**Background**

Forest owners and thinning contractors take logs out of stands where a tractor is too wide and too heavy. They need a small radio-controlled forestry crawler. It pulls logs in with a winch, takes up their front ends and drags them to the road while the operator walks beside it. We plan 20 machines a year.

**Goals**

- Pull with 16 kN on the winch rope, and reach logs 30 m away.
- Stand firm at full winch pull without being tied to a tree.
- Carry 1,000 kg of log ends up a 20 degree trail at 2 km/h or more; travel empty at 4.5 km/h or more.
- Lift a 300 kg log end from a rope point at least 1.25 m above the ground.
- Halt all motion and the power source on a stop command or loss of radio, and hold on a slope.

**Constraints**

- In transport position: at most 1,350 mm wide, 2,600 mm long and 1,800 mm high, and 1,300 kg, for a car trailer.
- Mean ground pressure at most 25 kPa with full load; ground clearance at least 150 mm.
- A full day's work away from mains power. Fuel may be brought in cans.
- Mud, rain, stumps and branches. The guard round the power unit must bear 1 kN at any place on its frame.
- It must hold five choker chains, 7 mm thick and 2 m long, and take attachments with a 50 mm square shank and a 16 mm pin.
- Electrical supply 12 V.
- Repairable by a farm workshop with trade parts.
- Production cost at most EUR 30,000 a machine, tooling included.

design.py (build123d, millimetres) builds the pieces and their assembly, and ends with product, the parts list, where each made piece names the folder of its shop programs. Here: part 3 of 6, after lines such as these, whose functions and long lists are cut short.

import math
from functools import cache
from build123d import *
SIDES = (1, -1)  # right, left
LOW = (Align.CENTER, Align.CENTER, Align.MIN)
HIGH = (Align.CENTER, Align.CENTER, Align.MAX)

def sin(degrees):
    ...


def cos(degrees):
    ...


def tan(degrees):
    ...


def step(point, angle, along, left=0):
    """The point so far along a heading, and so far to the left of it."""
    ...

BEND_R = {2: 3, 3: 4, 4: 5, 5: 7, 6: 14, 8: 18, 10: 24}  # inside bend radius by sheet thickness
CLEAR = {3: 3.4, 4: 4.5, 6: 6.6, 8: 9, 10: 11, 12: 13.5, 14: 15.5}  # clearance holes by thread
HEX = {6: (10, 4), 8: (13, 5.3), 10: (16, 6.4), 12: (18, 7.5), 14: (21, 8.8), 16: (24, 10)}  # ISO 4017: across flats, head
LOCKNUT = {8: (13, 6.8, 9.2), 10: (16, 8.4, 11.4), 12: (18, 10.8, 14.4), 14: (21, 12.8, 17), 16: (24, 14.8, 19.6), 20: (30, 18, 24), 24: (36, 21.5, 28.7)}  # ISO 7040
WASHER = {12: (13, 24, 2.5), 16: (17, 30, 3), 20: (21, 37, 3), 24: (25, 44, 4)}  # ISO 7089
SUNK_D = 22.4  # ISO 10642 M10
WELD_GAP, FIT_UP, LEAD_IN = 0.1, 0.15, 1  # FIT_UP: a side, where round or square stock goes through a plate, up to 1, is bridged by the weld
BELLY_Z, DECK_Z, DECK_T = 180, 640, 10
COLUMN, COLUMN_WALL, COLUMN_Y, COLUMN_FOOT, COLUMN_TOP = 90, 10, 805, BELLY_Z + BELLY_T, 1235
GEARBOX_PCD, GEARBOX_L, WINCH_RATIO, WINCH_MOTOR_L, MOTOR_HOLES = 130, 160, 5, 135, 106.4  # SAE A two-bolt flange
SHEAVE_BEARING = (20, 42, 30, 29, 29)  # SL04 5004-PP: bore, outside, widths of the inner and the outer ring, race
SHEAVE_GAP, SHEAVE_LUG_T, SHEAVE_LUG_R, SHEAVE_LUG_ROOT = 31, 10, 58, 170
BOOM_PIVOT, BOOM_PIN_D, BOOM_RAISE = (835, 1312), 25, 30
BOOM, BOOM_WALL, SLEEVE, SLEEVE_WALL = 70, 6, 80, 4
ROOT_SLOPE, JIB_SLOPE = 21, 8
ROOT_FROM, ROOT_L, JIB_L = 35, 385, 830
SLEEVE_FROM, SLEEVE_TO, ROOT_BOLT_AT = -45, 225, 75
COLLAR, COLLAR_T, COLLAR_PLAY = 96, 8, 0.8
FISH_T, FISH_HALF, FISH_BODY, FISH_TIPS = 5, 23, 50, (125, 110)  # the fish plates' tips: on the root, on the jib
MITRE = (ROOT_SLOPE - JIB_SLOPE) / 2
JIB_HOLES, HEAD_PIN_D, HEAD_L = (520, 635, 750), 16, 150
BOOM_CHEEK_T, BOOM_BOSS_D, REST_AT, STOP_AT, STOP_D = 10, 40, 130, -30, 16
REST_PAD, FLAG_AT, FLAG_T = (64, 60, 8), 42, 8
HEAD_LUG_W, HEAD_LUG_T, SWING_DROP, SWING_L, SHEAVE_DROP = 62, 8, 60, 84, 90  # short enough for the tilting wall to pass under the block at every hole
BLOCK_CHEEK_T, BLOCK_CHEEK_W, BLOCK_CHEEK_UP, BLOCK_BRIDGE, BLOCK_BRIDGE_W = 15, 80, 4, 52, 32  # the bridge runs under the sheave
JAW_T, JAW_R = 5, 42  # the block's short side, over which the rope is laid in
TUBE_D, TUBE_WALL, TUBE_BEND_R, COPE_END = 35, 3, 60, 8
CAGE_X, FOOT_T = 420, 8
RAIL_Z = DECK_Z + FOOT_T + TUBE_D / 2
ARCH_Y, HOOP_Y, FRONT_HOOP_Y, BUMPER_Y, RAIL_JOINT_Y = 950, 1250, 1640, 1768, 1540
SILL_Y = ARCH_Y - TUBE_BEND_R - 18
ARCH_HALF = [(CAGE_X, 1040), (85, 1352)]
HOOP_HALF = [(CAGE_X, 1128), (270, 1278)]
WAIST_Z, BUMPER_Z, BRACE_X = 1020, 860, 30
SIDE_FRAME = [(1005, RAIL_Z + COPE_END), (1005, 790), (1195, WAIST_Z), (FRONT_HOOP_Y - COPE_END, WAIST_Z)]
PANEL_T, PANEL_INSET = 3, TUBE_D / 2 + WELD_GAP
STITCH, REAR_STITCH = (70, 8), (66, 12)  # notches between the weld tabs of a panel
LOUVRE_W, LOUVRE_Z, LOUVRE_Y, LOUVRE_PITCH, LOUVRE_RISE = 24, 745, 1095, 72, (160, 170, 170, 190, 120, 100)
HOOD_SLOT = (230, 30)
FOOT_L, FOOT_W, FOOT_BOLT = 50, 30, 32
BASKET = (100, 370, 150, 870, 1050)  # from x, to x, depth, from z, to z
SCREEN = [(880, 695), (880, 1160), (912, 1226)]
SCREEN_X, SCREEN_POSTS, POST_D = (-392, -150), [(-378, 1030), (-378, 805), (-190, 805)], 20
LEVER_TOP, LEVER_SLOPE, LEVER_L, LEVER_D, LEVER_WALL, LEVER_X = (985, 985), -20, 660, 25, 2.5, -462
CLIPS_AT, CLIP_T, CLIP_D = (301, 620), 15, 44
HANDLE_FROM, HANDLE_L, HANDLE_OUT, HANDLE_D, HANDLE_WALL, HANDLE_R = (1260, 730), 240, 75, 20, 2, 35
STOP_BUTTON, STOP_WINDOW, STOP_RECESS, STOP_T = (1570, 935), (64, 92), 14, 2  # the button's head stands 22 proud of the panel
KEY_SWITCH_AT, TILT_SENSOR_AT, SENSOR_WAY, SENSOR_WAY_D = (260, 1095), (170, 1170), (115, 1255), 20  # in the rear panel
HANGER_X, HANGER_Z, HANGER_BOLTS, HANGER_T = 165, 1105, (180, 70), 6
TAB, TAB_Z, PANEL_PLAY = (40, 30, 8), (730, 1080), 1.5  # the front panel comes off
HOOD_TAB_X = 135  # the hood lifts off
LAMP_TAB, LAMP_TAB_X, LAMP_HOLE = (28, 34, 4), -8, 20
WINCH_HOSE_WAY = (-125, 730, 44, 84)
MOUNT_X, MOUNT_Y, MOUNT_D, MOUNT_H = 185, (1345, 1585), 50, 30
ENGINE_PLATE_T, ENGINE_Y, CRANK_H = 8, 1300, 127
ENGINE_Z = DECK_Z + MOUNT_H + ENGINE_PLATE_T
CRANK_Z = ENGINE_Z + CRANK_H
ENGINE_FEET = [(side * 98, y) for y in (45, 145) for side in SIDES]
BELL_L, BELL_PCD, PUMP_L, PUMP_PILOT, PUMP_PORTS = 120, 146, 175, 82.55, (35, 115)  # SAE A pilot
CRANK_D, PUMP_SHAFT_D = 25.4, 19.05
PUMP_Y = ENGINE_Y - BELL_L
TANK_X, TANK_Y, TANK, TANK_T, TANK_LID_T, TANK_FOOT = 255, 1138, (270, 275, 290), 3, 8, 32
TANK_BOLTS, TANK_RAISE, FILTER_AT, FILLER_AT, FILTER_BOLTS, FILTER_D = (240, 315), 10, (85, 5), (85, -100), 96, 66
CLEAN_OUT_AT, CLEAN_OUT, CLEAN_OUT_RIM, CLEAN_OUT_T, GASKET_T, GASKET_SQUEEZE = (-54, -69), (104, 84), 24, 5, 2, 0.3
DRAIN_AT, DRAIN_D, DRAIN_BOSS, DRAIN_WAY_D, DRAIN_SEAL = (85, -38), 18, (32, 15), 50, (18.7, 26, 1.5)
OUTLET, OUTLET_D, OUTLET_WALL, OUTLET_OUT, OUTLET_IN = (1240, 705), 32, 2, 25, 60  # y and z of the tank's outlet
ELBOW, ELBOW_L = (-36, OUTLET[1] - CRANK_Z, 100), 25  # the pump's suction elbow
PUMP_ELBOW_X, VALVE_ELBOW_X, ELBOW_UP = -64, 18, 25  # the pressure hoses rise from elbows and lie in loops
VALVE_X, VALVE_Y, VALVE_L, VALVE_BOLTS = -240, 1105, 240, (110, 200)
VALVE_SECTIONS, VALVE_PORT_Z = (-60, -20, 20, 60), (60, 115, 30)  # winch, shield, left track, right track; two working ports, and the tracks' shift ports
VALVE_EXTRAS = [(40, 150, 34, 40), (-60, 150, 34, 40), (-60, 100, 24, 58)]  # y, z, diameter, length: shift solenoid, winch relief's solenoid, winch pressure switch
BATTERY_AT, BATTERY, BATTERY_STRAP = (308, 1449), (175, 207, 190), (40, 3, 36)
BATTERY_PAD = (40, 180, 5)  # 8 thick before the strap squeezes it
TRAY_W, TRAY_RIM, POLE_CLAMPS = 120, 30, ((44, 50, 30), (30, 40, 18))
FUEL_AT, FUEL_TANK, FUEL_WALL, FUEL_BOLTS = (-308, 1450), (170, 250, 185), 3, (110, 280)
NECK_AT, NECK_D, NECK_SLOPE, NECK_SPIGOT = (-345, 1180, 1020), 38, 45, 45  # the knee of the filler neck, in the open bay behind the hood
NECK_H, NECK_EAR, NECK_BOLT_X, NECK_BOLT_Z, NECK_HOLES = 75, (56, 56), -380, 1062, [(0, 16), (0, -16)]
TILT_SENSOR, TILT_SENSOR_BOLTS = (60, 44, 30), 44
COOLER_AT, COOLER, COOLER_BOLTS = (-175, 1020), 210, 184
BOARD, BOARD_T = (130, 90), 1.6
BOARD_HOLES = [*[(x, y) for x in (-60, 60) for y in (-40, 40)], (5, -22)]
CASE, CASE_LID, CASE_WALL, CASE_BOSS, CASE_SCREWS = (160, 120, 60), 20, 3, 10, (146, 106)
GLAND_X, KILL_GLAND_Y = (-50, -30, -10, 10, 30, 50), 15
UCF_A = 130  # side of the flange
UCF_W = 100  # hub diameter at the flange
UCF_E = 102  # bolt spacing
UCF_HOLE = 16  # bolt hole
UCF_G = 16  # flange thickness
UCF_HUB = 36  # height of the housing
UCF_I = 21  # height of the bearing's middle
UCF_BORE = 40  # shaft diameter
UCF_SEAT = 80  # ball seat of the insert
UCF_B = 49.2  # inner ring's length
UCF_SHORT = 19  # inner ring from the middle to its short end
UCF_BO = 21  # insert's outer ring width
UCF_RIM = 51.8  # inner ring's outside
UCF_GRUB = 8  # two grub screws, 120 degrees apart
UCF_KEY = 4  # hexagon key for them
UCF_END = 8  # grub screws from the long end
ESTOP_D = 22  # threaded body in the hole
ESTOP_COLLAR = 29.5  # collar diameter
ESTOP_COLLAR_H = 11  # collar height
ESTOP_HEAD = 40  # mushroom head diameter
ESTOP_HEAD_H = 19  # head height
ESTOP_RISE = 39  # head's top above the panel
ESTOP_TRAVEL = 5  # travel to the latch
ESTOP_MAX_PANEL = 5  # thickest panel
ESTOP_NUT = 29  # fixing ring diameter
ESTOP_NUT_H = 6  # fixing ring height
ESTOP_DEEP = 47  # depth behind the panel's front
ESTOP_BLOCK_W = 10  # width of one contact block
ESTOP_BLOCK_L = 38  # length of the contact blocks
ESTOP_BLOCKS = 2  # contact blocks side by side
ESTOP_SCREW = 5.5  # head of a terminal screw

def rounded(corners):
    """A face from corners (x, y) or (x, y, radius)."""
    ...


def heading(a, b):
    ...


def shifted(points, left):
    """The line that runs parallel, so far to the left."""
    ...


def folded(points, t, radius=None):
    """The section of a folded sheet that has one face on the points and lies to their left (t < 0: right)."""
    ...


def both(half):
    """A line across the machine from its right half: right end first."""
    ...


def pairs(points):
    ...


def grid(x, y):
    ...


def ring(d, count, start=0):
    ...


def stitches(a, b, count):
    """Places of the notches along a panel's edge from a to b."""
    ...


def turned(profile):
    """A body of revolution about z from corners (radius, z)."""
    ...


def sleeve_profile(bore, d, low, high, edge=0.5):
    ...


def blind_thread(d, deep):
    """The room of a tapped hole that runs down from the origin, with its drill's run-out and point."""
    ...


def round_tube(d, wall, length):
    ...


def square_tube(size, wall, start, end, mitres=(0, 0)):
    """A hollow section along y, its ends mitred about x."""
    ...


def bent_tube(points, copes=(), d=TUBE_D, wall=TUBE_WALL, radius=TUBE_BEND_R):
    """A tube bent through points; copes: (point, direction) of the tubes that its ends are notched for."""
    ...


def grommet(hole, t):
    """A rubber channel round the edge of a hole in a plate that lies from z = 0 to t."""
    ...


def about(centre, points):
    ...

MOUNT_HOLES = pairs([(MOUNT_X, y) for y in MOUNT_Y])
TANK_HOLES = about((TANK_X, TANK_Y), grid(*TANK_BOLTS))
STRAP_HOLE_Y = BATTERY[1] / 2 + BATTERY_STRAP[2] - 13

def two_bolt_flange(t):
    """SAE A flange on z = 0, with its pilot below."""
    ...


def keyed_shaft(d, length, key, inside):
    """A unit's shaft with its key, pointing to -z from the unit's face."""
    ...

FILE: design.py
# ==== boom; each tube runs along +y toward the tip, and its z points down

def make_boom_sleeve():
    with BuildPart() as sleeve:
        add(square_tube(SLEEVE, SLEEVE_WALL, SLEEVE_FROM, SLEEVE_TO))
        Cylinder(BOOM_BOSS_D / 2, 2 * SLEEVE, rotation=(0, 90, 0), mode=Mode.SUBTRACT)
        with Locations((0, ROOT_BOLT_AT)):
            Hole(HEAD_PIN_D / 2 + 0.25)
    return sleeve.part


def make_sleeve_collar():
    """Welded on the sleeve's mouth; the root bears in it."""
    with BuildPart() as collar:
        with BuildSketch(Plane.XZ):
            RectangleRounded(COLLAR, COLLAR, 2 * SLEEVE_WALL + (COLLAR - SLEEVE) / 2)
            RectangleRounded(BOOM + COLLAR_PLAY, BOOM + COLLAR_PLAY, 2 * BOOM_WALL, mode=Mode.SUBTRACT)
        extrude(amount=-COLLAR_T)
    return collar.part


def make_rest_pad():
    with BuildPart() as pad:
        with BuildSketch():
            RectangleRounded(*REST_PAD[:2], 5)
        extrude(amount=REST_PAD[2])
    return pad.part


def make_fish_plate():
    """Lies over the mitre between root and jib, about the kink."""
    middle = [step((0, 0), -ROOT_SLOPE, FISH_BODY), (0, 0), step((0, 0), 180 - JIB_SLOPE, FISH_BODY)]
    with BuildPart() as plate:
        with BuildSketch(Plane.YZ):
            add(rounded([(*step((0, 0), -ROOT_SLOPE, FISH_TIPS[0]), 4), *shifted(middle, FISH_HALF), (*step((0, 0), 180 - JIB_SLOPE, FISH_TIPS[1]), 4), *shifted(middle, -FISH_HALF)[::-1]]))
        extrude(amount=FISH_T)
    return plate.part


def make_boom_boss():
    return turned(sleeve_profile(BOOM_PIN_D, BOOM_BOSS_D - 2 * WELD_GAP, 0.5 - COLUMN / 2, COLUMN / 2 - 0.5))


def make_boom_root():
    with BuildPart() as root:
        add(square_tube(BOOM, BOOM_WALL, ROOT_FROM, ROOT_L, (0, -MITRE)))
        with Locations((0, ROOT_BOLT_AT)):
            Hole(HEAD_PIN_D / 2 + 0.25)
    return root.part


def make_jib():
    with BuildPart() as jib:
        add(square_tube(BOOM, BOOM_WALL, 0, JIB_L, (MITRE, 0)))
        with Locations(*[(0, y) for y in JIB_HOLES]):
            Cylinder(HEAD_PIN_D / 2 + 0.25, 2 * BOOM, rotation=(0, 90, 0), mode=Mode.SUBTRACT)
    return jib.part


def make_jib_plug():
    spigot = BOOM - 2 * BOOM_WALL + 0.06
    with BuildPart() as plug:
        with BuildSketch(Plane.XZ):
            RectangleRounded(BOOM, BOOM, 2 * BOOM_WALL)
        extrude(amount=-10)
        fillet(plug.edges().group_by(Axis.Y)[-1], 4)
        with BuildSketch(Plane.XZ):
            RectangleRounded(spigot, spigot, BOOM_WALL)
            RectangleRounded(spigot - 6, spigot - 6, 3, mode=Mode.SUBTRACT)
        extrude(amount=22)
    return plug.part


def make_head_sleeve():
    with BuildPart() as head:
        add(square_tube(SLEEVE, SLEEVE_WALL, -HEAD_L / 2, HEAD_L / 2))
        Cylinder(HEAD_PIN_D / 2 + 0.25, 2 * SLEEVE, rotation=(0, 90, 0), mode=Mode.SUBTRACT)
    return head.part


def make_head_lug():
    with BuildPart() as plate:
        with BuildSketch(Plane.XZ):
            Circle(HEAD_LUG_W / 2)
            Rectangle(HEAD_LUG_W, SWING_DROP - SLEEVE / 2, align=(Align.CENTER, Align.MAX))
            with Locations((0, SLEEVE / 2 - SWING_DROP)):
                Rectangle(HEAD_LUG_W, 20, align=(Align.CENTER, Align.MAX), mode=Mode.SUBTRACT)
            Circle(HEAD_PIN_D / 2, mode=Mode.SUBTRACT)
        extrude(amount=HEAD_LUG_T / 2, both=True)
    return plate.part


def make_swing_barrel():
    return turned(sleeve_profile(HEAD_PIN_D, SHEAVE_GAP, -SWING_L / 2, SWING_L / 2))


def make_block_cheek():
    """The block's long side, about the sheave's axis; it alone hangs from the barrel."""
    with BuildPart() as cheek:
        with BuildSketch(Plane.YZ):
            add(rounded(both([(BLOCK_CHEEK_W / 2, -SHEAVE_DROP - BLOCK_CHEEK_UP, 4), (BLOCK_CHEEK_W / 2, 15, 40), (BLOCK_BRIDGE_W / 2, BLOCK_BRIDGE + JAW_T, 4)])))
            Circle(SHEAVE_BEARING[0] / 2, mode=Mode.SUBTRACT)
        extrude(amount=BLOCK_CHEEK_T)
    return cheek.part


def make_block_jaw():
    """The bridge under the sheave and the short side, folded in one."""
    half, neck = SHEAVE_GAP / 2, BLOCK_BRIDGE - BEND_R[JAW_T] - 2
    with BuildPart() as jaw:
        with BuildSketch(Plane.XZ):
            add(folded([(-half, BLOCK_BRIDGE), (half, BLOCK_BRIDGE), (half, 0)], JAW_T))
        extrude(amount=BLOCK_BRIDGE_W / 2, both=True)
        with BuildSketch(Plane.YZ.offset(half)):
            Circle(JAW_R)
            add(rounded(both([(JAW_R * cos(45), JAW_R * sin(45)), (BLOCK_BRIDGE_W / 2, neck)])))
        extrude(amount=JAW_T)
        with Locations(Plane.YZ):
            Hole(SHEAVE_BEARING[0] / 2)
    return jaw.part


# ==== cage: the middle line of each tube, and the tubes that it is notched for

ALONG_Y, ALONG_Z = (0, 1, 0), (0, 0, 1)


def hoop(half, foot):
    return [(x, 0, z) for x, z in both([(CAGE_X, foot + COPE_END), *half])], [((side * CAGE_X, 0, foot), ALONG_Y) for side in SIDES]


def cross_bar(half):
    return [(side * (half - COPE_END), 0, 0) for side in SIDES], [((side * half, 0, 0), ALONG_Z) for side in SIDES]


BRACE_ENDS = [(ARCH_Y, ARCH_HALF[1][1]), (HOOP_Y, HOOP_HALF[1][1])]
BRACE_L, BRACE_WAY = math.dist(*BRACE_ENDS), heading(*BRACE_ENDS)
TUBES = {
    "Cage base": ([(x, y, RAIL_Z) for x, y in both([(CAGE_X, RAIL_JOINT_Y), (CAGE_X, SILL_Y)])], []),
    "Bumper": ([(0, RAIL_JOINT_Y, RAIL_Z), (0, BUMPER_Y, RAIL_Z), (0, BUMPER_Y, BUMPER_Z), (0, FRONT_HOOP_Y + COPE_END, BUMPER_Z)], [((0, FRONT_HOOP_Y, BUMPER_Z), ALONG_Z)]),
    "Arch": hoop(ARCH_HALF, RAIL_Z),
    "Middle hoop": hoop(HOOP_HALF, WAIST_Z),
    "Front hoop": hoop(HOOP_HALF, RAIL_Z),
    "Side frame": ([(0, *p) for p in SIDE_FRAME], [((0, SIDE_FRAME[0][0], RAIL_Z), ALONG_Y), ((0, FRONT_HOOP_Y, WAIST_Z), ALONG_Z)]),
    "Brace": cross_bar(BRACE_L / 2),
    "Bumper bar": cross_bar(CAGE_X),
}
HANDLE = [(0, 0, 0), (HANDLE_OUT, 0, 0), (HANDLE_OUT, HANDLE_L, 0), (0, HANDLE_L, 0)]


def make_cage_base():
    return bent_tube(*TUBES["Cage base"])


def make_bumper():
    return bent_tube(*TUBES["Bumper"])


def make_arch():
    return bent_tube(*TUBES["Arch"])


def make_middle_hoop():
    return bent_tube(*TUBES["Middle hoop"])


def make_front_hoop():
    return bent_tube(*TUBES["Front hoop"])


def make_side_frame():
    return bent_tube(*TUBES["Side frame"])


def make_brace():
    return bent_tube(*TUBES["Brace"])


def make_bumper_bar():
    return bent_tube(*TUBES["Bumper bar"])


def make_handle():
    return bent_tube(HANDLE, d=HANDLE_D, wall=HANDLE_WALL, radius=HANDLE_R)


def panel_edge(line, inset):
    """Corners of a panel that lies inside a bent tube."""
    edge = shifted(line, inset)
    return [edge[0], *[(*p, TUBE_BEND_R - PANEL_INSET) for p in edge[1:-1]], edge[-1]]


def side_panel(window, holes):
    low, front = RAIL_Z + PANEL_INSET, FRONT_HOOP_Y - PANEL_INSET
    edge = panel_edge([(SIDE_FRAME[0][0], low), *SIDE_FRAME[1:3], (front, WAIST_Z)], -PANEL_INSET)
    with BuildPart() as panel:
        with BuildSketch(Plane.YZ):
            add(rounded([*edge, (front, low)]))
            with Locations(*stitches(edge[0], (front, low), 5), *stitches(edge[1], edge[2], 2), *stitches(edge[2], edge[3], 4)):
                RectangleRounded(STITCH[0], 2 * STITCH[1], 4, mode=Mode.SUBTRACT)
            for k, rise in enumerate(LOUVRE_RISE):
                with Locations((LOUVRE_Y + k * LOUVRE_PITCH + rise / 2, LOUVRE_Z + rise / 2)):
                    RectangleRounded(rise / sin(45) + LOUVRE_W, LOUVRE_W, 6, rotation=45, mode=Mode.SUBTRACT)
            if window:
                with Locations(STOP_BUTTON):
                    RectangleRounded(*STOP_WINDOW, 14, mode=Mode.SUBTRACT)
            for hole in holes:
                with Locations(hole):
                    Circle(CLEAR[8] / 2, mode=Mode.SUBTRACT)
        extrude(amount=PANEL_T / 2, both=True)
    return panel.part


def make_right_panel():
    return side_panel(True, [])


def make_left_panel():
    return side_panel(False, [step(LEVER_TOP, LEVER_SLOPE, at) for at in CLIPS_AT])


TILT_SENSOR_HOLES = pairs([(TILT_SENSOR_BOLTS / 2, 0)])

def make_rear_panel():
    edge = panel_edge(both([(CAGE_X, RAIL_Z + 25), *ARCH_HALF]), PANEL_INSET)
    with BuildPart() as panel:
        with BuildSketch(Plane.XZ):
            add(rounded(edge))
            with Locations(*[place for k in (0, 1, 3, 4) for place in stitches(edge[k], edge[k + 1], 3)]):
                RectangleRounded(REAR_STITCH[0], 2 * REAR_STITCH[1], 4, mode=Mode.SUBTRACT)
            with Locations(WINCH_HOSE_WAY[:2]):
                RectangleRounded(*WINCH_HOSE_WAY[2:], 15, mode=Mode.SUBTRACT)
            with Locations((280, 780)):
                RectangleRounded(180, LOUVRE_W, 6, rotation=-40, mode=Mode.SUBTRACT)
            with Locations(COOLER_AT):
                with GridLocations(0, 34, 1, 5):
                    RectangleRounded(150, LOUVRE_W, 6, mode=Mode.SUBTRACT)  # air for the oil cooler
                with Locations(*grid(COOLER_BOLTS, COOLER_BOLTS)):
                    Circle(CLEAR[6] / 2, mode=Mode.SUBTRACT)
            with Locations(*about(TILT_SENSOR_AT, TILT_SENSOR_HOLES)):
                Circle(CLEAR[6] / 2, mode=Mode.SUBTRACT)
            with Locations(SENSOR_WAY):
                Circle(SENSOR_WAY_D / 2, mode=Mode.SUBTRACT)
            with Locations(KEY_SWITCH_AT):
                Circle(11.25, mode=Mode.SUBTRACT)  # 22 mm control gear
                Rectangle(3.4, 13.1, align=(Align.CENTER, Align.MIN), mode=Mode.SUBTRACT)
        extrude(amount=PANEL_T / 2, both=True)
    return panel.part


def make_sensor_grommet():
    return grommet(Circle(SENSOR_WAY_D / 2), PANEL_T)


def make_lamp_tab():
    wide, high, t = LAMP_TAB
    with BuildPart() as tab:
        with BuildSketch(Plane.XZ):
            add(rounded(both([(wide / 2, 0), (wide / 2, high, 4)])))
            with Locations((0, LAMP_HOLE)):
                Circle(CLEAR[8] / 2, mode=Mode.SUBTRACT)
        extrude(amount=t / 2, both=True)
    return tab.part


def make_neck_bracket():
    with BuildPart() as bracket:
        with BuildSketch(Plane.XZ):
            RectangleRounded(2 * (CAGE_X + NECK_BOLT_X) - TUBE_D, NECK_EAR[1], 4)
        extrude(amount=HANGER_T / 2, both=True)
        with Locations(Plane.XZ), Locations(*NECK_HOLES):
            Hole(3)
    return bracket.part


SILENCER = (240, 475, 100, 330)  # y and z on the engine, diameter, length
EXHAUST_X, TAIL_PIPE_L = 110, 120  # the pipe ends outside the front panel
TAB_HOLES = pairs([(CAGE_X - TUBE_D / 2 - TAB[0] / 2, z) for z in TAB_Z])
HOOD_HOLES = grid(2 * HOOD_TAB_X, FRONT_HOOP_Y - HOOP_Y - TUBE_D - TAB[0])


def make_front_panel():
    edge = panel_edge(both([(CAGE_X, RAIL_Z + 25), *HOOP_HALF]), PANEL_INSET + PANEL_PLAY)
    with BuildPart() as panel:
        with BuildSketch(Plane.XZ):
            add(rounded(edge))
            with Locations(*TAB_HOLES):
                Circle(CLEAR[8] / 2, mode=Mode.SUBTRACT)
            with Locations((0, 900)), GridLocations(240, 52, 3, 7):
                RectangleRounded(200, LOUVRE_W, 6, mode=Mode.SUBTRACT)
            with Locations((EXHAUST_X, ENGINE_Z + SILENCER[1])):
                Circle(40, mode=Mode.SUBTRACT)
        extrude(amount=PANEL_T / 2, both=True)
    return panel.part


def make_panel_tab():
    with BuildPart() as tab:
        with BuildSketch():
            RectangleRounded(*TAB[:2], 4)
        extrude(amount=-TAB[2])
        Hole(4)
    return tab.part


def make_hood():
    line, half = both([(CAGE_X, WAIST_Z + PANEL_INSET + PANEL_PLAY), *HOOP_HALF]), (FRONT_HOOP_Y - HOOP_Y) / 2 - PANEL_INSET - PANEL_PLAY
    with BuildPart() as hood:
        with BuildSketch(Plane.XZ):
            add(folded(shifted(line, -PANEL_T / 2), PANEL_T))
        extrude(amount=half, both=True)
        for k, slots in enumerate(((0.48,), (0.3, 0.66), (0.2, 0.4, 0.6, 0.8), (0.34, 0.7), (0.52,))):
            (x, z), way, length = line[k], heading(line[k], line[k + 1]), math.dist(line[k], line[k + 1])
            with BuildSketch(Plane((x, 0, z), x_dir=(0, 1, 0), z_dir=(sin(way), 0, -cos(way)))):
                with Locations(*[(0, share * length) for share in slots]):
                    RectangleRounded(*HOOD_SLOT, 5)
                if k in (0, 4):
                    with Locations(*stitches((-half, length * k / 4), (half, length * k / 4), 3)):
                        RectangleRounded(STITCH[0], 2 * STITCH[1], 4)
                if k in (1, 2, 3):
                    with Locations(*[place for side in SIDES for place in stitches((side * half, 0), (side * half, length), 4 if k == 2 else 1)]):
                        RectangleRounded(STITCH[0], 2 * STITCH[1], 4)
            extrude(amount=PANEL_T, both=True, mode=Mode.SUBTRACT)
        with Locations(*[(x, y, HOOP_HALF[1][1]) for x, y in HOOD_HOLES]):
            Cylinder(CLEAR[8] / 2, 2 * PANEL_T, mode=Mode.SUBTRACT)
    return hood.part


def make_cage_foot():
    with BuildPart() as foot:
        with BuildSketch(), Locations((FOOT_L / 2 - 4, 0)):
            RectangleRounded(FOOT_L + 8, FOOT_W, 6)
        extrude(amount=FOOT_T)
        with Locations((FOOT_BOLT, 0)):
            Hole(CLEAR[8] / 2)
    return foot.part


BASKET_W, BASKET_H = BASKET[1] - BASKET[0], BASKET[4] - BASKET[3]


def make_basket():
    with BuildPart() as basket:
        with BuildSketch():
            add(folded(both([(BASKET_W / 2, 0), (BASKET_W / 2, -BASKET[2])]), -PANEL_T))
        extrude(amount=BASKET_H)
        with BuildSketch(Plane.XZ.offset(BASKET[2])), Locations((0, BASKET_H * 0.58)), GridLocations(58, 56, 4, 2):
            RectangleRounded(36, 40, 4)
        extrude(amount=-PANEL_T, mode=Mode.SUBTRACT)
        with BuildSketch(Plane.YZ), Locations((-BASKET[2] / 2, BASKET_H * 0.58)), GridLocations(58, 56, 2, 2):
            RectangleRounded(36, 40, 4)
        extrude(amount=BASKET_W, both=True, mode=Mode.SUBTRACT)
    return basket.part


def make_basket_floor():
    with BuildPart() as floor:
        with BuildSketch():
            add(rounded(both([(BASKET_W / 2, 0), (BASKET_W / 2, -BASKET[2], BEND_R[PANEL_T] + PANEL_T)])))
            with Locations((0, -BASKET[2] / 2)), GridLocations(80, 0, 3, 1):
                Circle(10, mode=Mode.SUBTRACT)  # drains
        extrude(amount=-PANEL_T)
    return floor.part


def make_screen():
    with BuildPart() as screen:
        with BuildSketch(Plane.YZ.offset(SCREEN_X[0])):
            add(folded(SCREEN, -PANEL_T))
        extrude(amount=SCREEN_X[1] - SCREEN_X[0])
        with BuildSketch(Plane.XZ), Locations(*SCREEN_POSTS):
            Circle(CLEAR[8] / 2)
        extrude(amount=-ARCH_Y, mode=Mode.SUBTRACT)
    return screen.part


POST_L = ARCH_Y - PANEL_T / 2 - SCREEN[0][0] - PANEL_T


def make_screen_post():
    with BuildPart() as post:
        Cylinder(POST_D / 2, POST_L, align=HIGH)
        add(blind_thread(8, 22), mode=Mode.SUBTRACT)
    return post.part


def make_hanger():
    top, (wide, high) = HOOP_HALF[1][1] - PANEL_INSET - HANGER_Z, (HANGER_BOLTS[0] / 2 + 12, HANGER_BOLTS[1] / 2 + 12)
    with BuildPart() as hanger:
        with BuildSketch(Plane.XZ):
            add(rounded(both([(wide, -high, 6), (wide, high, 6), (30, high, 20), (30, top)])))
        extrude(amount=HANGER_T / 2, both=True)
        with Locations(Plane.XZ), Locations(*grid(*HANGER_BOLTS)):
            Hole(3)
    return hanger.part


def make_stop_bracket():
    half = STOP_WINDOW[0] / 2 + 6
    with BuildPart() as bracket:
        with BuildSketch(Plane.XZ):
            add(folded(both([(half, STOP_RECESS), (half, 0)]), STOP_T))
        extrude(amount=STOP_WINDOW[1] / 2 + 4, both=True)
        Hole(11.25)  # 22 mm control gear
    return bracket.part


def make_log_lever():
    return round_tube(LEVER_D, LEVER_WALL, LEVER_L)


def make_lever_cap():
    r = LEVER_D / 2
    return turned([(0, -3), (r + 3, -3, 2.5), (r + 3, 40), (r - 0.2, 40), (r - 0.2, 0), (0, 0)])


def make_lever_plug():
    r, bore = LEVER_D / 2, LEVER_D / 2 - LEVER_WALL + 0.2
    return turned([(0, 4), (r, 4, 2), (r, 0), (bore, 0), (bore, -12), (bore - 2, -12), (bore - 2, 0), (0, 0)])


CLIP_NUT_H = LOCKNUT[8][1]
CLIP_STEM = -LEVER_X - CAGE_X - PANEL_T / 2 - CLIP_NUT_H


def clip_blank():
    with BuildPart() as blank:
        with BuildSketch():
            Circle(CLIP_D / 2)
            Rectangle(CLIP_STEM, 20, align=(Align.MIN, Align.CENTER))
            Circle(LEVER_D / 2 + 0.25, mode=Mode.SUBTRACT)
        extrude(amount=CLIP_T / 2, both=True)
    return blank.part


def make_lever_clip():
    with BuildPart() as clip:
        add(clip_blank())
        with Locations(Location((CLIP_STEM, 0, 0), (0, 90, 0))):
            add(blind_thread(8, 13), mode=Mode.SUBTRACT)
        Cylinder(3, CLIP_D, rotation=(-90, 0, 0), align=LOW, mode=Mode.SUBTRACT)
    return clip.part


def make_eye_screw():
    with BuildPart() as screw:
        Cylinder(3, 16, align=HIGH)
        Cylinder(6, 4, align=LOW)
        with Locations((0, 0, 14)):
            Torus(10, 2.5, rotation=(90, 0, 0))
    return screw.part


# ==== power pack

def make_engine_plate():
    with BuildPart() as plate:
        with BuildSketch():
            add(rounded(both([(MOUNT_X + 25, MOUNT_Y[0] - ENGINE_Y - 25, 20), (MOUNT_X + 25, MOUNT_Y[1] - ENGINE_Y + 25, 20)])))
            with Locations(*ENGINE_FEET, *about((0, -ENGINE_Y), MOUNT_HOLES)):
                Circle(CLEAR[10] / 2, mode=Mode.SUBTRACT)
        extrude(amount=-ENGINE_PLATE_T)
    return plate.part


def make_mount_plate():
    return turned([(0, -28), (3.8, -28), (5, -26.8), (5, 0), (MOUNT_D / 2 - 0.3, 0), (MOUNT_D / 2 - 0.3, 2.5), (0, 2.5)])


def make_mount_rubber():
    with BuildPart() as rubber:
        with Locations((0, 0, MOUNT_H / 2)):
            Cylinder(MOUNT_D / 2, MOUNT_H - 5)
    return rubber.part


CRANK_FACE = Location((0, 0, CRANK_H), (-90, 0, 0))  # on the engine: z runs forward along the crankshaft
STARTER, STARTER_R, ENGINE_PLUG, FUEL_PUMP = (135, 55, 95), 38, (-40, -20, 228), (-185, 220, 250)
THROTTLE_PLUG, KILL_PLUG = (0, 16, 340), (-12, -20, 228)


def make_engine():
    """V-twin on its base, with the drive face at y = 0."""
    with BuildPart() as engine:
        with BuildSketch(Plane.XZ):
            add(rounded(both([(115, 0), (115, 28), (95, 34), (105, 190, 30), (50, 245, 20)])))
        extrude(amount=-190)
        for side in SIDES:
            with Locations(Location((0, 100 + side * 12, CRANK_H), (0, side * 45, 0))):
                with Locations((0, 0, 150)):
                    Cylinder(46, 140)
                with Locations(*[(0, 0, z) for z in range(118, 200, 13)]):
                    Box(112, 124, 4)  # fins
                with Locations((0, 0, 222)):
                    Box(84, 104, 40)  # head and rocker cover
        with BuildSketch(Plane.XZ.offset(-190)):
            add(rounded(both([(110, 12, 70), (170, 250, 60), (110, 360, 40)])))
        extrude(amount=-95)  # blower housing
        with Locations(CRANK_FACE * Pos(0, 0, 285)):
            Cone(95, 80, 22, align=LOW)  # air screen
        with Locations((0, 110, 240)):
            Cylinder(30, 130, align=LOW)  # carburettor
        with Locations(Location(THROTTLE_PLUG, (-90, 0, 0))):
            Cylinder(10, 20, align=LOW)  # socket for throttle, choke and oil pressure switch
            with Locations((0, 0, 20)):
                Box(64, 40, 56, align=LOW)  # throttle actuator and choke solenoid
        with BuildSketch(Plane.XY.offset(365)), Locations((0, 95)):
            RectangleRounded(230, 150, 50)
        extrude(amount=70)  # air cleaner
        with Locations(Location(STARTER, (-90, 0, 0))):
            Cylinder(STARTER_R, 130, align=LOW)  # starter
        with Locations(Location(ENGINE_PLUG, (-90, 0, 0))):
            Cylinder(10, 25, align=LOW)  # socket for the fuel and starter solenoids
        with Locations(Location(KILL_PLUG, (-90, 0, 0))):
            Cylinder(6, 25, align=LOW)  # the magnetos' kill terminal
        with Locations(Location(FUEL_PUMP, (0, 90, 0))):
            Cylinder(14, 35, align=LOW)  # fuel pump
        with Locations(Location((-95, 90, 85), (0, -90, 0))):
            Cylinder(36, 70, align=LOW)  # oil filter
        with Locations(*[(side * 70, SILENCER[0], 355) for side in SIDES]):
            Cylinder(16, SILENCER[1] - 355, align=LOW)  # exhaust pipes
        with Locations(Location((0, *SILENCER[:2]), (0, 90, 0))):
            Cylinder(SILENCER[2] / 2, SILENCER[3])
        with Locations(Location((EXHAUST_X, *SILENCER[:2]), (-90, 0, 0))):
            Cylinder(16, TAIL_PIPE_L, align=LOW)
        with Locations(CRANK_FACE):
            Cylinder(15.05, 170, align=LOW, mode=Mode.SUBTRACT)
            with Locations(*ring(BELL_PCD, 4, 45)):
                Cylinder(4, 20, align=LOW, mode=Mode.SUBTRACT)
        with Locations(*ENGINE_FEET):
            Cylinder(5, 22, align=LOW, mode=Mode.SUBTRACT)
    return engine.part


def make_crankshaft():
    return keyed_shaft(CRANK_D, 62, 6.35, 170)


def make_bell_housing():
    """From the engine's face at z = 0 to the pump's."""
    with BuildPart() as bell:
        Cylinder(BELL_PCD / 2 + 12, 12, align=LOW)
        Cylinder(50, BELL_L, align=LOW)
        with BuildSketch(Plane.XY.offset(BELL_L)):
            SlotCenterToCenter(MOTOR_HOLES, 28, rotation=90)
        extrude(amount=-24)
        Hole(PUMP_PILOT / 2 + 0.03)
        with Locations(*ring(BELL_PCD, 4, 45)):
            Hole(CLEAR[8] / 2, 13)
        with Locations(*[(x, y, BELL_L) for x, y in ring(MOTOR_HOLES, 2, 90)]):
            Cylinder(5, 22, align=HIGH, mode=Mode.SUBTRACT)
    return bell.part


def make_coupling():
    with BuildPart() as coupling:
        add(turned([(CRANK_D / 2, 16), (28, 16), (28, 48), (33, 48), (33, 82), (24, 82), (24, 108), (PUMP_SHAFT_D / 2, 108), (PUMP_SHAFT_D / 2, 74), (0, 74), (0, 62), (CRANK_D / 2, 62)]))
        for d, key, low, length in ((CRANK_D, 6.35, 16, 46), (PUMP_SHAFT_D, 4.76, 74, 34)):
            with Locations((0, 0, low)):
                Box(d / 2 + 0.45 * key, key, length, align=(Align.MIN, Align.CENTER, Align.MIN), mode=Mode.SUBTRACT)
    return coupling.part


def elbow(reach):
    """A hose adapter that rises along z from the origin, and runs to its port along +x."""
    with BuildPart() as adapter:
        Box(24, 24, 24)
        Cylinder(11, ELBOW_UP, align=LOW)
        Cylinder(11, reach, rotation=(0, 90, 0), align=LOW)
    return adapter.part


def make_pump():
    with BuildPart() as pump:
        add(two_bolt_flange(14), rotation=(0, 0, 90))
        with BuildSketch():
            RectangleRounded(100, 80, 18)
        extrude(amount=PUMP_L)
        with Locations(*[Location((PUMP_ELBOW_X, 0, z), (-90, 0, 0)) for z in PUMP_PORTS]):
            add(elbow(18))
        with Locations(Location(ELBOW, (-90, 0, 0)) * Pos(0, 0, -18)):
            Box(34, 34, -ELBOW[1] - 5, align=LOW)
        with Locations(ELBOW):
            Cylinder(OUTLET_D / 2, ELBOW_L, align=HIGH)
        Cylinder(15.05, 2 * (PUMP_L - 20), mode=Mode.SUBTRACT)
        with Locations(*ring(MOTOR_HOLES, 2, 90)):
            Hole(CLEAR[10] / 2, 15)
    return pump.part


def make_pump_shaft():
    return keyed_shaft(PUMP_SHAFT_D, BELL_L - 74, 4.76, PUMP_L - 20)


TANK_TOP = TANK[2] - TANK_LID_T


def make_tank_shell():
    with BuildPart() as shell:
        with BuildSketch(Plane.XZ):
            add(folded([(TANK[0] / 2, 0), (-TANK[0] / 2, 0), (-TANK[0] / 2, TANK_TOP)], -TANK_T))
        extrude(amount=TANK[1] / 2 - TANK_T, both=True)
        with Locations(Location((-TANK[0] / 2, OUTLET[0] - TANK_Y, OUTLET[1] - DECK_Z - TANK_RAISE), (0, 90, 0))):
            Hole(OUTLET_D / 2 + FIT_UP, 2 * TANK_T)
        with Locations(DRAIN_AT):
            Hole(DRAIN_D / 2 + 1, 2 * TANK_T)
    return shell.part


def make_tank_side():
    with BuildPart() as side:
        with BuildSketch(Plane.YZ):
            Rectangle(TANK[1] - 2 * TANK_T, TANK_TOP - TANK_T, align=(Align.CENTER, Align.MIN))
        extrude(amount=-TANK_T)
    return side.part


def make_tank_end():
    face = TANK[1] / 2 - TANK_T
    with BuildPart() as end:
        with BuildSketch(Plane.YZ):
            add(folded([(face, TANK_TOP), (face, -TANK_RAISE), (TANK[1] / 2 + TANK_FOOT, -TANK_RAISE)], TANK_T))
        extrude(amount=TANK[0] / 2, both=True)
        with Locations(*[(x - TANK_X, y - TANK_Y, -TANK_RAISE) for x, y in TANK_HOLES[:2]]):
            Hole(CLEAR[8] / 2)
    return end.part


CLEAN_OUT_HOLES = [*grid(*[size + CLEAN_OUT_RIM for size in CLEAN_OUT]), *[(0, side * (CLEAN_OUT[1] + CLEAN_OUT_RIM) / 2) for side in SIDES]]


def make_tank_lid():
    with BuildPart() as lid:
        with BuildSketch():
            RectangleRounded(*TANK[:2], 3)
            with Locations(FILTER_AT):
                Circle(FILTER_D / 2 + 0.5, mode=Mode.SUBTRACT)
            with Locations(CLEAN_OUT_AT):
                RectangleRounded(*CLEAN_OUT, 20, mode=Mode.SUBTRACT)
        extrude(amount=TANK_LID_T)
        with Locations(*about(FILTER_AT, ring(FILTER_BOLTS, 2, 90))):
            Hole(4)
        with Locations(*about(CLEAN_OUT_AT, CLEAN_OUT_HOLES)):
            Hole(3)
        with Locations(FILLER_AT):
            Hole(12)
    return lid.part


def clean_out_plate(t):
    with BuildPart() as plate:
        with BuildSketch():
            RectangleRounded(*[size + 2 * CLEAN_OUT_RIM for size in CLEAN_OUT], CLEAN_OUT_RIM / 2)
            with Locations(*CLEAN_OUT_HOLES):
                Circle(CLEAR[6] / 2, mode=Mode.SUBTRACT)
        extrude(amount=t)
    return plate.part


def make_tank_cover():
    return clean_out_plate(CLEAN_OUT_T)


def make_tank_gasket():
    with BuildPart() as gasket:
        add(clean_out_plate(GASKET_T))
        with BuildSketch():
            RectangleRounded(*CLEAN_OUT, 20)
        extrude(amount=GASKET_T, mode=Mode.SUBTRACT)
    return gasket.part


def drain_blank():
    r, high = DRAIN_BOSS[0] / 2, DRAIN_BOSS[1]
    return turned([(0, 0), (r - 1, 0), (r, 1), (r, high - 1), (r - 1, high), (0, high)])


def make_drain_boss():
    with BuildPart() as boss:
        add(drain_blank())
        Hole(DRAIN_D / 2)
    return boss.part


def make_drain_seal():
    bore, outside, t = DRAIN_SEAL
    return round_tube(outside, (outside - bore) / 2, t)


def make_drain_plug():
    r = DRAIN_D / 2
    return socket_screw(turned([(0, 4), (11, 4), (11.5, 3.5), (11.5, 0), (r, 0), (r, -11), (r - 1, -12), (0, -12)]), 4, 8)


def make_tank_outlet():
    return round_tube(OUTLET_D, OUTLET_WALL, OUTLET_OUT + OUTLET_IN)


FILTER_INLET = (-56, 0, 30)


def make_return_filter():
    with BuildPart() as unit:
        Cylinder(FILTER_D / 2, 150, align=HIGH)
        with BuildSketch():
            SlotCenterToCenter(FILTER_BOLTS, 24, rotation=90)
        extrude(amount=10)
        Cylinder(38, 55, align=LOW)
        with Locations(Location(FILTER_INLET, (0, 90, 0))):
            Cylinder(13, 26, align=LOW)
        with Locations(*ring(FILTER_BOLTS, 2, 90)):
            Hole(CLEAR[8] / 2)
    return unit.part


def make_filler():
    return turned([(0, -12), (12, -12), (12, 0), (18, 0), (18, 12), (26, 12), (26, 42, 6), (0, 42)])


VALVE_RETURN, VALVE_NIPPLE, VALVE_BACK, COIL_X, COIL_TOP = (-45, 102, 215), 16, -90, (-23, -67), 248


def make_valve_bank():
    """Inlet, four proportional sections and end plate; the ports are on the face x = 0."""
    with BuildPart() as bank:
        with Locations((-45, 0, 0)):
            Box(VALVE_BOLTS[0] + 24, VALVE_L, 8, align=LOW)
            Box(76, VALVE_L, 195, align=LOW)
            with Locations(*[(0, y, 8) for y in VALVE_SECTIONS]):
                Box(90, 37, 182, align=LOW)
                with GridLocations(COIL_X[0] - COIL_X[1], 0, 2, 1):
                    Cylinder(17, COIL_TOP - 8, align=LOW)  # solenoids
            with Locations(Location((0, -VALVE_L / 2, 150), (90, 0, 0))):
                Cylinder(31, 14, align=LOW)  # pressure gauge
            with Locations((0, *VALVE_RETURN[1:])):
                Cylinder(12, 20, align=HIGH)  # return
            with Locations(*grid(*VALVE_BOLTS)):
                Hole(CLEAR[8] / 2, 9)
        with Locations(*[Location((VALVE_NIPPLE, y, z), (0, 90, 0)) for y in VALVE_SECTIONS for z in VALVE_PORT_Z[:2]]):
            Cylinder(11, 24, align=HIGH)
        with Locations(*[Location((VALVE_NIPPLE, y, VALVE_PORT_Z[2]), (0, 90, 0)) for y in VALVE_SECTIONS[2:]]):
            Cylinder(7, 24, align=HIGH)  # both on the shift valve's one gallery
        for y, z, d, long in VALVE_EXTRAS:
            with Locations(Location((VALVE_BACK - long, y, z), (0, 90, 0))):
                Cylinder(d / 2, long + 10, align=LOW)
        with Locations(*[Location((VALVE_ELBOW_X, PUMP_Y - z - VALVE_Y, CRANK_Z - DECK_Z), 180) for z in PUMP_PORTS]):
            add(elbow(28))
    return bank.part


COOLER_PORTS, COOLER_PORT_H, FAN_H = pairs([(90, 68)]), 66, 103


def make_cooler():
    """Oil cooler on z = 0, with its fan and shroud above."""
    with BuildPart() as cooler:
        Box(COOLER, COOLER, 45, align=LOW)
        with GridLocations(0, 12, 1, 13):
            Box(160, 6, 120, mode=Mode.SUBTRACT)  # air ways of the core
        with Locations((0, 0, 45)):
            Cylinder(92, 45, align=LOW)
            Cylinder(88, 45, align=LOW, mode=Mode.SUBTRACT)
            Cylinder(36, FAN_H - 45, align=LOW)
            with PolarLocations(62, 7), Locations(Location((0, 0, 24), (35, 0, 0))):
                Box(56, 30, 2)
        with Locations(*[(x, y, COOLER_PORT_H) for x, y in COOLER_PORTS]):
            Cylinder(11, 26, align=HIGH)  # ports
        with Locations(*grid(COOLER_BOLTS, COOLER_BOLTS)):
            Cylinder(3, 16, align=LOW, mode=Mode.SUBTRACT)
    return cooler.part


PICK_UP = (40, 70, FUEL_TANK[2] + 16)
SPIGOT_Y = NECK_AT[1] + (NECK_AT[2] - DECK_Z - FUEL_TANK[2]) / tan(NECK_SLOPE)  # the filler hose runs straight from the neck's knee
FUEL_SPIGOT = Location((NECK_AT[0] - FUEL_AT[0], SPIGOT_Y - FUEL_AT[1], FUEL_TANK[2]), (90 - NECK_SLOPE, 0, 0))


def make_fuel_tank():
    with BuildPart() as tank:
        Box(*FUEL_TANK, align=LOW)
        fillet(tank.edges().group_by(Axis.Z)[-1] + tank.edges().filter_by(Axis.Z), 20)
        with Locations(FUEL_SPIGOT):
            Cylinder(NECK_D / 2, 2 * NECK_SPIGOT)
            Cylinder(NECK_D / 2 - FUEL_WALL, 2 * NECK_SPIGOT, mode=Mode.SUBTRACT)
        with BuildPart(mode=Mode.SUBTRACT) as room:
            with Locations((0, 0, FUEL_WALL)):
                Box(*[size - 2 * FUEL_WALL for size in FUEL_TANK], align=LOW)
            fillet(room.edges().group_by(Axis.Z)[-1] + room.edges().filter_by(Axis.Z), 20 - FUEL_WALL)
        Box(FUEL_BOLTS[0] + 24, FUEL_BOLTS[1] + 24, 3, align=LOW)
        with Locations(PICK_UP):
            Cylinder(6, 16, align=HIGH)
        with Locations(*grid(*FUEL_BOLTS)):
            Hole(CLEAR[8] / 2, 4)
    return tank.part


NECK_FOOT = (0, *step((0, 0), -NECK_SLOPE, NECK_SPIGOT))


def make_filler_neck():
    """About its knee, with the ear that is screwed to the cage."""
    face, ear = HOOP_Y - HANGER_T / 2 - NECK_AT[1], (NECK_BOLT_X - NECK_AT[0], NECK_BOLT_Z - NECK_AT[2])
    with BuildPart() as neck:
        add(bent_tube([(0, 0, NECK_H), (0, 0, 0), NECK_FOOT], d=NECK_D, wall=1.5, radius=NECK_D))
        with Locations((0, face, ear[1])):
            Box(CASE_WALL, face - NECK_D / 2 + 1, NECK_EAR[1] - 16, align=(Align.CENTER, Align.MAX, Align.CENTER))
        with BuildSketch(Plane.XZ.offset(-face)), Locations(ear):
            with Locations((14, 0)):
                RectangleRounded(*NECK_EAR, 4)
            with Locations(*NECK_HOLES):
                Circle(CLEAR[6] / 2, mode=Mode.SUBTRACT)
        extrude(amount=CASE_WALL)
    return neck.part


def make_filler_cap():
    r = NECK_D / 2
    return turned([(0, 8), (r + 7, 8, 4), (r + 7, -12), (r, -12), (r, 0), (0, 0)])


# ==== electrics

POLES, POLE_R, POLE_H = [(-60, -80), (-60, 80)], 9, 18  # plus, minus


def make_battery():
    with BuildPart() as battery:
        Box(*BATTERY, align=LOW)
        fillet(battery.edges(), 6)
        with Locations(*[(x, y, BATTERY[2]) for x, y in POLES]):
            Cone(POLE_R + 0.5, POLE_R - 0.5, POLE_H, align=LOW)
    return battery.part


def pole_clamp(size):
    with BuildPart() as clamp:
        Box(*size, align=LOW)
        fillet(clamp.edges().filter_by(Axis.Z), 6)
        Cone(POLE_R + 0.5, POLE_R - 0.5, POLE_H, align=LOW, mode=Mode.SUBTRACT)
    return clamp.part


def make_plus_clamp():
    return pole_clamp(POLE_CLAMPS[0])


def make_minus_clamp():
    return pole_clamp(POLE_CLAMPS[1])


STRAP_LINE = both([(BATTERY[1] / 2 + BATTERY_STRAP[2], 0), (BATTERY[1] / 2 + 0.3, 0), (BATTERY[1] / 2 + 0.3, BATTERY[2] + BATTERY_PAD[2])])


def make_battery_strap():
    wide, t, _ = BATTERY_STRAP
    with BuildPart() as strap:
        with BuildSketch(Plane.YZ):
            add(folded(STRAP_LINE, -t))
        extrude(amount=wide / 2, both=True)
        with Locations((0, STRAP_HOLE_Y), (0, -STRAP_HOLE_Y)):
            Hole(CLEAR[8] / 2)
    return strap.part


def make_battery_pad():
    with BuildPart() as pad:
        Box(*BATTERY_PAD, align=LOW)
    return pad.part


def make_battery_tray():
    t, half = BATTERY_STRAP[1], BATTERY[0] / 2 + 0.3
    with BuildPart() as tray:
        with BuildSketch(Plane.XZ):
            add(folded(both([(half, TRAY_RIM), (half, 0)]), t))
        extrude(amount=TRAY_W / 2, both=True)
        with BuildSketch():
            RectangleRounded(TRAY_W, BATTERY[1] + 2 * BATTERY_STRAP[2], 10)
        extrude(amount=-t)
        with Locations((0, STRAP_HOLE_Y), (0, -STRAP_HOLE_Y)):
            Hole(CLEAR[8] / 2)
    return tray.part


def mounting_ears(t):
    with BuildPart() as ears:
        with BuildSketch():
            RectangleRounded(HANGER_BOLTS[0] + 18, HANGER_BOLTS[1] + 18, 6)
            with Locations(*grid(*HANGER_BOLTS)):
                Circle(CLEAR[6] / 2, mode=Mode.SUBTRACT)
        extrude(amount=t)
    return ears.part


RECEIVER = (150, 130, 105)
RECEIVER_PLUGS = [(x, -RECEIVER[1] / 2 - 18, 55) for x in (-45, 0, 45)]  # relay board, and two rows of valve solenoids
EXTRA_PLUGS = [(x, -RECEIVER[1] / 2 - 18, 85) for x in (54, 18, -18, -54)]  # shield switch, and the valve bank's three extras
SENSOR_PLUGS, ENGINE_SOCKET = [(-50, RECEIVER[1] / 2 + 18, 35), (-25, RECEIVER[1] / 2 + 18, 80)], (-RECEIVER[0] / 2 - 18, 0, 35)  # load pin, tilt sensor


def make_receiver():
    with BuildPart() as receiver:
        Box(*RECEIVER, align=LOW)
        fillet(receiver.edges().filter_by(Axis.Z) + receiver.edges().group_by(Axis.Z)[-1], 8)
        add(mounting_ears(CASE_WALL))
        with Locations(*[Location(plug, (-90, 0, 0)) for plug in RECEIVER_PLUGS]):
            Cylinder(12, 18, align=LOW)  # keyed sockets
        with Locations(*[Location(plug, (-90, 0, 0)) for plug in EXTRA_PLUGS], *[Location(plug, (90, 0, 0)) for plug in SENSOR_PLUGS], Location(ENGINE_SOCKET, (0, 90, 0))):
            Cylinder(9, 18, align=LOW)
        with Locations(Location((0, RECEIVER[1] / 2, 70), (-90, 0, 0))):
            Cylinder(5, 70, align=LOW)  # aerial
    return receiver.part


def make_tilt_sensor():
    with BuildPart() as sensor:
        Box(*TILT_SENSOR, align=LOW)
        fillet(sensor.edges().filter_by(Axis.Z), 5)
        with Locations((0, 0, TILT_SENSOR[2])):
            Cylinder(7, 15, align=LOW)  # socket
        with Locations(*TILT_SENSOR_HOLES):
            Cylinder(3, 16, align=LOW, mode=Mode.SUBTRACT)
    return sensor.part


GLAND_Z = 17


def make_case():
    with BuildPart() as case:
        with BuildSketch():
            RectangleRounded(*CASE[:2], 7)
        extrude(amount=CASE[2])
        add(mounting_ears(CASE_WALL))
        with Locations((0, 0, CASE_WALL)):
            Box(CASE[0] - 2 * CASE_WALL, CASE[1] - 2 * CASE_WALL, CASE[2], align=LOW, mode=Mode.SUBTRACT)
        for holes, d, high, thread in ((grid(*CASE_SCREWS), 11, CASE[2], 4), (BOARD_HOLES, 7, CASE_BOSS, 3)):
            with Locations(*holes):
                Cylinder(d / 2, high, align=LOW)
                with Locations((0, 0, high)):
                    Cylinder(thread / 2, min(14, high - 2), align=HIGH, mode=Mode.SUBTRACT)
        with Locations(*[Location((x, CASE_WALL - CASE[1] / 2, GLAND_Z), (90, 0, 0)) for x in GLAND_X], Location((CASE[0] / 2 - CASE_WALL, KILL_GLAND_Y, GLAND_Z), (0, 90, 0))):
            Cylinder(9, 22, align=LOW)  # cable glands
            Cylinder(4.2, 22, align=LOW, mode=Mode.SUBTRACT)
    return case.part


def make_case_lid():
    with BuildPart() as lid:
        with BuildSketch():
            RectangleRounded(*CASE[:2], 7)
        extrude(amount=CASE_LID)
        Box(CASE[0] - 2 * CASE_WALL, CASE[1] - 2 * CASE_WALL, CASE_LID - CASE_WALL, align=LOW, mode=Mode.SUBTRACT)
        with Locations(*grid(*CASE_SCREWS)):
            Cylinder(5.5, CASE_LID, align=LOW)
            Hole(CLEAR[4] / 2)
    return lid.part


def make_relay_board():
    with BuildPart() as board:
        with BuildSketch():
            Rectangle(*BOARD)
            with Locations(*BOARD_HOLES):
                Circle(1.6, mode=Mode.SUBTRACT)
        extrude(amount=BOARD_T)
    return board.part


# ==== standard fasteners

def hexagon(flats, high):
    with BuildPart() as head:
        with BuildSketch():
            RegularPolygon(flats / 2, 6, major_radius=False)
        extrude(amount=high)
    return head.part


def shank(d, length):
    return turned([(0, 0), (d / 2, 0), (d / 2, 0.5 - length), (d / 2 - 0.5, -length), (0, -length)])


@cache
def make_bolt(d, length):
    with BuildPart() as bolt:
        add(hexagon(*HEX[d]))
        add(shank(d, length))
    return bolt.part


def socket_screw(head, top, key):
    with BuildPart() as screw:
        add(head)
        with Locations((0, 0, top - 0.55 * key)):
            add(hexagon(key, key), mode=Mode.SUBTRACT)
    return screw.part


@cache
def make_cap_screw(d, length):
    head, key = {3: (5.5, 2.5), 4: (7, 3), 6: (10, 5), 8: (13, 6), 10: (16, 8), 12: (18, 10)}[d]
    return socket_screw(turned([(0, d), (head / 2 - 0.1 * d, d), (head / 2, 0.9 * d), (head / 2, 0), (d / 2, 0), (d / 2, -length), (0, -length)]), d, key)


@cache
def make_sunk_screw(length):
    return socket_screw(turned([(0, 0), (SUNK_D / 2, 0), (5, 5 - SUNK_D / 2), (5, -length), (0, -length)]), 0, 6)


def make_set_screw(d, length):
    return socket_screw(shank(d, length), 0, d / 2)


def make_button_screw(length):
    return socket_screw(turned([(0, 4.4), (3.2, 4.4), (6.2, 2.2), (7, 0.7), (7, 0), (4, 0), (4, -length), (0, -length)]), 4.4, 5)


@cache
def make_locknut(d):
    flats, high, total = LOCKNUT[d]
    with BuildPart() as nut:
        add(hexagon(flats, high))
        Cylinder(0.45 * flats, total, align=LOW)
        Hole(d / 2)
    return nut.part


def make_nut(d):
    with BuildPart() as nut:
        add(hexagon(*LOCKNUT[d][:2]))
        Hole(d / 2)
    return nut.part


@cache
def make_washer(d):
    bore, outside, t = WASHER[d]
    return round_tube(outside, (outside - bore) / 2, t)


# ==== bought units: flanged bearing, stop button, key switch

def make_ucf_housing():
    with BuildPart() as housing:
        with BuildSketch():
            RectangleRounded(UCF_A, UCF_A, (UCF_A - UCF_E) / 2)
        extrude(amount=UCF_G)
        fillet(housing.edges().group_by(Axis.Z)[-1], 1.5)
        with Locations((0, 0, UCF_G)):
            Cone(UCF_W / 2 - 0.5, 0.46 * UCF_W, UCF_HUB - UCF_G, align=LOW)
        with Locations(Pos(0, 0, (UCF_G + UCF_HUB) / 2 + 1) * Rot(0, 0, -90) * Rot(0, 90, 0)):  # the grease nipple
            Cylinder(3.5, UCF_W / 2 + 4, align=LOW)
            Cylinder(2.2, UCF_W / 2 + 8, align=LOW)
        with Locations((0, 0, UCF_I)):
            Sphere(UCF_SEAT / 2 + 0.05, mode=Mode.SUBTRACT)  # the insert swivels in this seat
        with Locations((0, 0, UCF_I / 2)):
            Box(UCF_SEAT + 0.1, UCF_BO + 0.6, UCF_I, mode=Mode.SUBTRACT)  # the insert goes in here, turned on edge
        Cylinder(0.42 * UCF_A, 0.7 * UCF_G, mode=Mode.SUBTRACT)  # the back is hollow
        with GridLocations(UCF_E, UCF_E, 2, 2):
            Cylinder(UCF_HOLE / 2, 3 * UCF_G, mode=Mode.SUBTRACT)
    return housing.part


def make_ucf_outer_ring():
    with BuildPart() as ring:
        Sphere(UCF_SEAT / 2)
        Cylinder(UCF_SEAT, UCF_BO, mode=Mode.INTERSECT)
        Cylinder(UCF_RIM / 2 + 0.05, UCF_BO, mode=Mode.SUBTRACT)
        with Locations((0, 0, -UCF_BO / 2), (0, 0, UCF_BO / 2)):
            Cylinder(0.2 * UCF_RIM + 0.3 * UCF_SEAT, 2.4, mode=Mode.SUBTRACT)  # the seals lie a little deep
    return Pos(0, 0, UCF_I) * ring.part

def make_ucf_inner_ring():
    with BuildPart() as ring:
        Cylinder(UCF_RIM / 2, UCF_B, align=LOW)
        chamfer(ring.edges().filter_by(GeomType.CIRCLE), 0.6)
        Cylinder(UCF_BORE / 2, 3 * UCF_B, mode=Mode.SUBTRACT)
        for turn in (-100, 20):
            side = Pos(0, 0, UCF_B - UCF_END) * Rot(0, 0, turn) * Pos(UCF_RIM / 2, 0, 0) * Rot(0, 90, 0)
            with Locations(side):
                Cylinder(UCF_GRUB / 2, 1.6, mode=Mode.SUBTRACT)  # a grub screw, just under the surface
            with BuildSketch(Plane(side)):
                RegularPolygon(UCF_KEY / math.sqrt(3), 6)
            extrude(amount=-3, mode=Mode.SUBTRACT)
    return Pos(0, 0, UCF_I - UCF_SHORT) * ring.part


def make_estop_body():
    with BuildPart() as body:
        Cylinder(ESTOP_COLLAR / 2, ESTOP_COLLAR_H, align=LOW)
        fillet(body.edges().group_by(Axis.Z)[-1], 1.2)
        Cylinder(ESTOP_D / 2, ESTOP_MAX_PANEL + ESTOP_NUT_H + 2, rotation=(180, 0, 0), align=LOW)
        with Locations((0, 0, ESTOP_COLLAR_H)):
            Cylinder(0.41 * ESTOP_D + 0.15, 2 * ESTOP_TRAVEL + 2, mode=Mode.SUBTRACT)  # the head's stem slides here
    return body.part


def make_estop_head():
    with BuildPart() as head:
        with Locations((0, 0, ESTOP_RISE - ESTOP_HEAD_H / 2)):
            Cylinder(ESTOP_HEAD / 2, ESTOP_HEAD_H)
        fillet(head.edges().group_by(Axis.Z)[-1], 0.5 * ESTOP_HEAD_H)
        fillet(head.edges().group_by(Axis.Z)[0], 1.5)
        with Locations((0, 0, ESTOP_COLLAR_H - 0.8)):
            Cylinder(0.41 * ESTOP_D, ESTOP_RISE - ESTOP_COLLAR_H - 2, align=LOW)
        with BuildSketch(Plane.XY.offset(ESTOP_RISE)):  # arrows that show the way to turn
            for a in (0, 120, 240):
                SlotArc(CenterArc((0, 0), 0.19 * ESTOP_HEAD, a, 60), 0.035 * ESTOP_HEAD)
                with Locations(Location(step((0, 0), a, 0.19 * ESTOP_HEAD), a + 30)):
                    RegularPolygon(0.07 * ESTOP_HEAD, 3)
        extrude(amount=-0.7, mode=Mode.SUBTRACT)
    return head.part


def make_estop_nut():
    with BuildPart() as nut:
        with Locations((0, 0, -STOP_T - ESTOP_NUT_H / 2)):
            Cylinder(ESTOP_NUT / 2, ESTOP_NUT_H)
            with PolarLocations(ESTOP_NUT / 2, 12):
                Cylinder(0.05 * ESTOP_NUT, ESTOP_NUT_H, mode=Mode.SUBTRACT)
            Cylinder(ESTOP_D / 2, ESTOP_NUT_H, mode=Mode.SUBTRACT)
    return nut.part


def make_estop_contacts():
    top = -ESTOP_MAX_PANEL - ESTOP_NUT_H - 2
    with BuildPart() as contacts:
        with Locations((0, 0, top - 3)):
            Box(ESTOP_COLLAR, ESTOP_COLLAR, 6)  # coupling on the body's end
        fillet(contacts.edges().filter_by(Axis.Z), 2)
        with Locations((0, 0, (top - 6 - ESTOP_DEEP) / 2)):
            with GridLocations(ESTOP_BLOCK_W, 0, ESTOP_BLOCKS, 1):
                Box(ESTOP_BLOCK_W - 0.3, ESTOP_BLOCK_L, ESTOP_DEEP + top - 6)
        with GridLocations(ESTOP_BLOCK_W, ESTOP_BLOCK_L, ESTOP_BLOCKS, 2):
            with Locations((0, 0, 8 - ESTOP_DEEP)):
                Box(4.5, 12, 4.5, mode=Mode.SUBTRACT)  # the wire goes in at the block's end
        with GridLocations(ESTOP_BLOCK_W, ESTOP_BLOCK_L - 10, ESTOP_BLOCKS, 2):
            with Locations((0, 0, -ESTOP_DEEP)):
                Cylinder(ESTOP_SCREW / 2 + 0.5, 6, mode=Mode.SUBTRACT)
            with Locations((0, 0, 2.2 - ESTOP_DEEP)):
                Cylinder(ESTOP_SCREW / 2, 2.4)  # terminal screw, sunk
            with Locations((0, 0, 1 - ESTOP_DEEP)):
                Box(ESTOP_SCREW, 1, 1.6, mode=Mode.SUBTRACT)
    return contacts.part
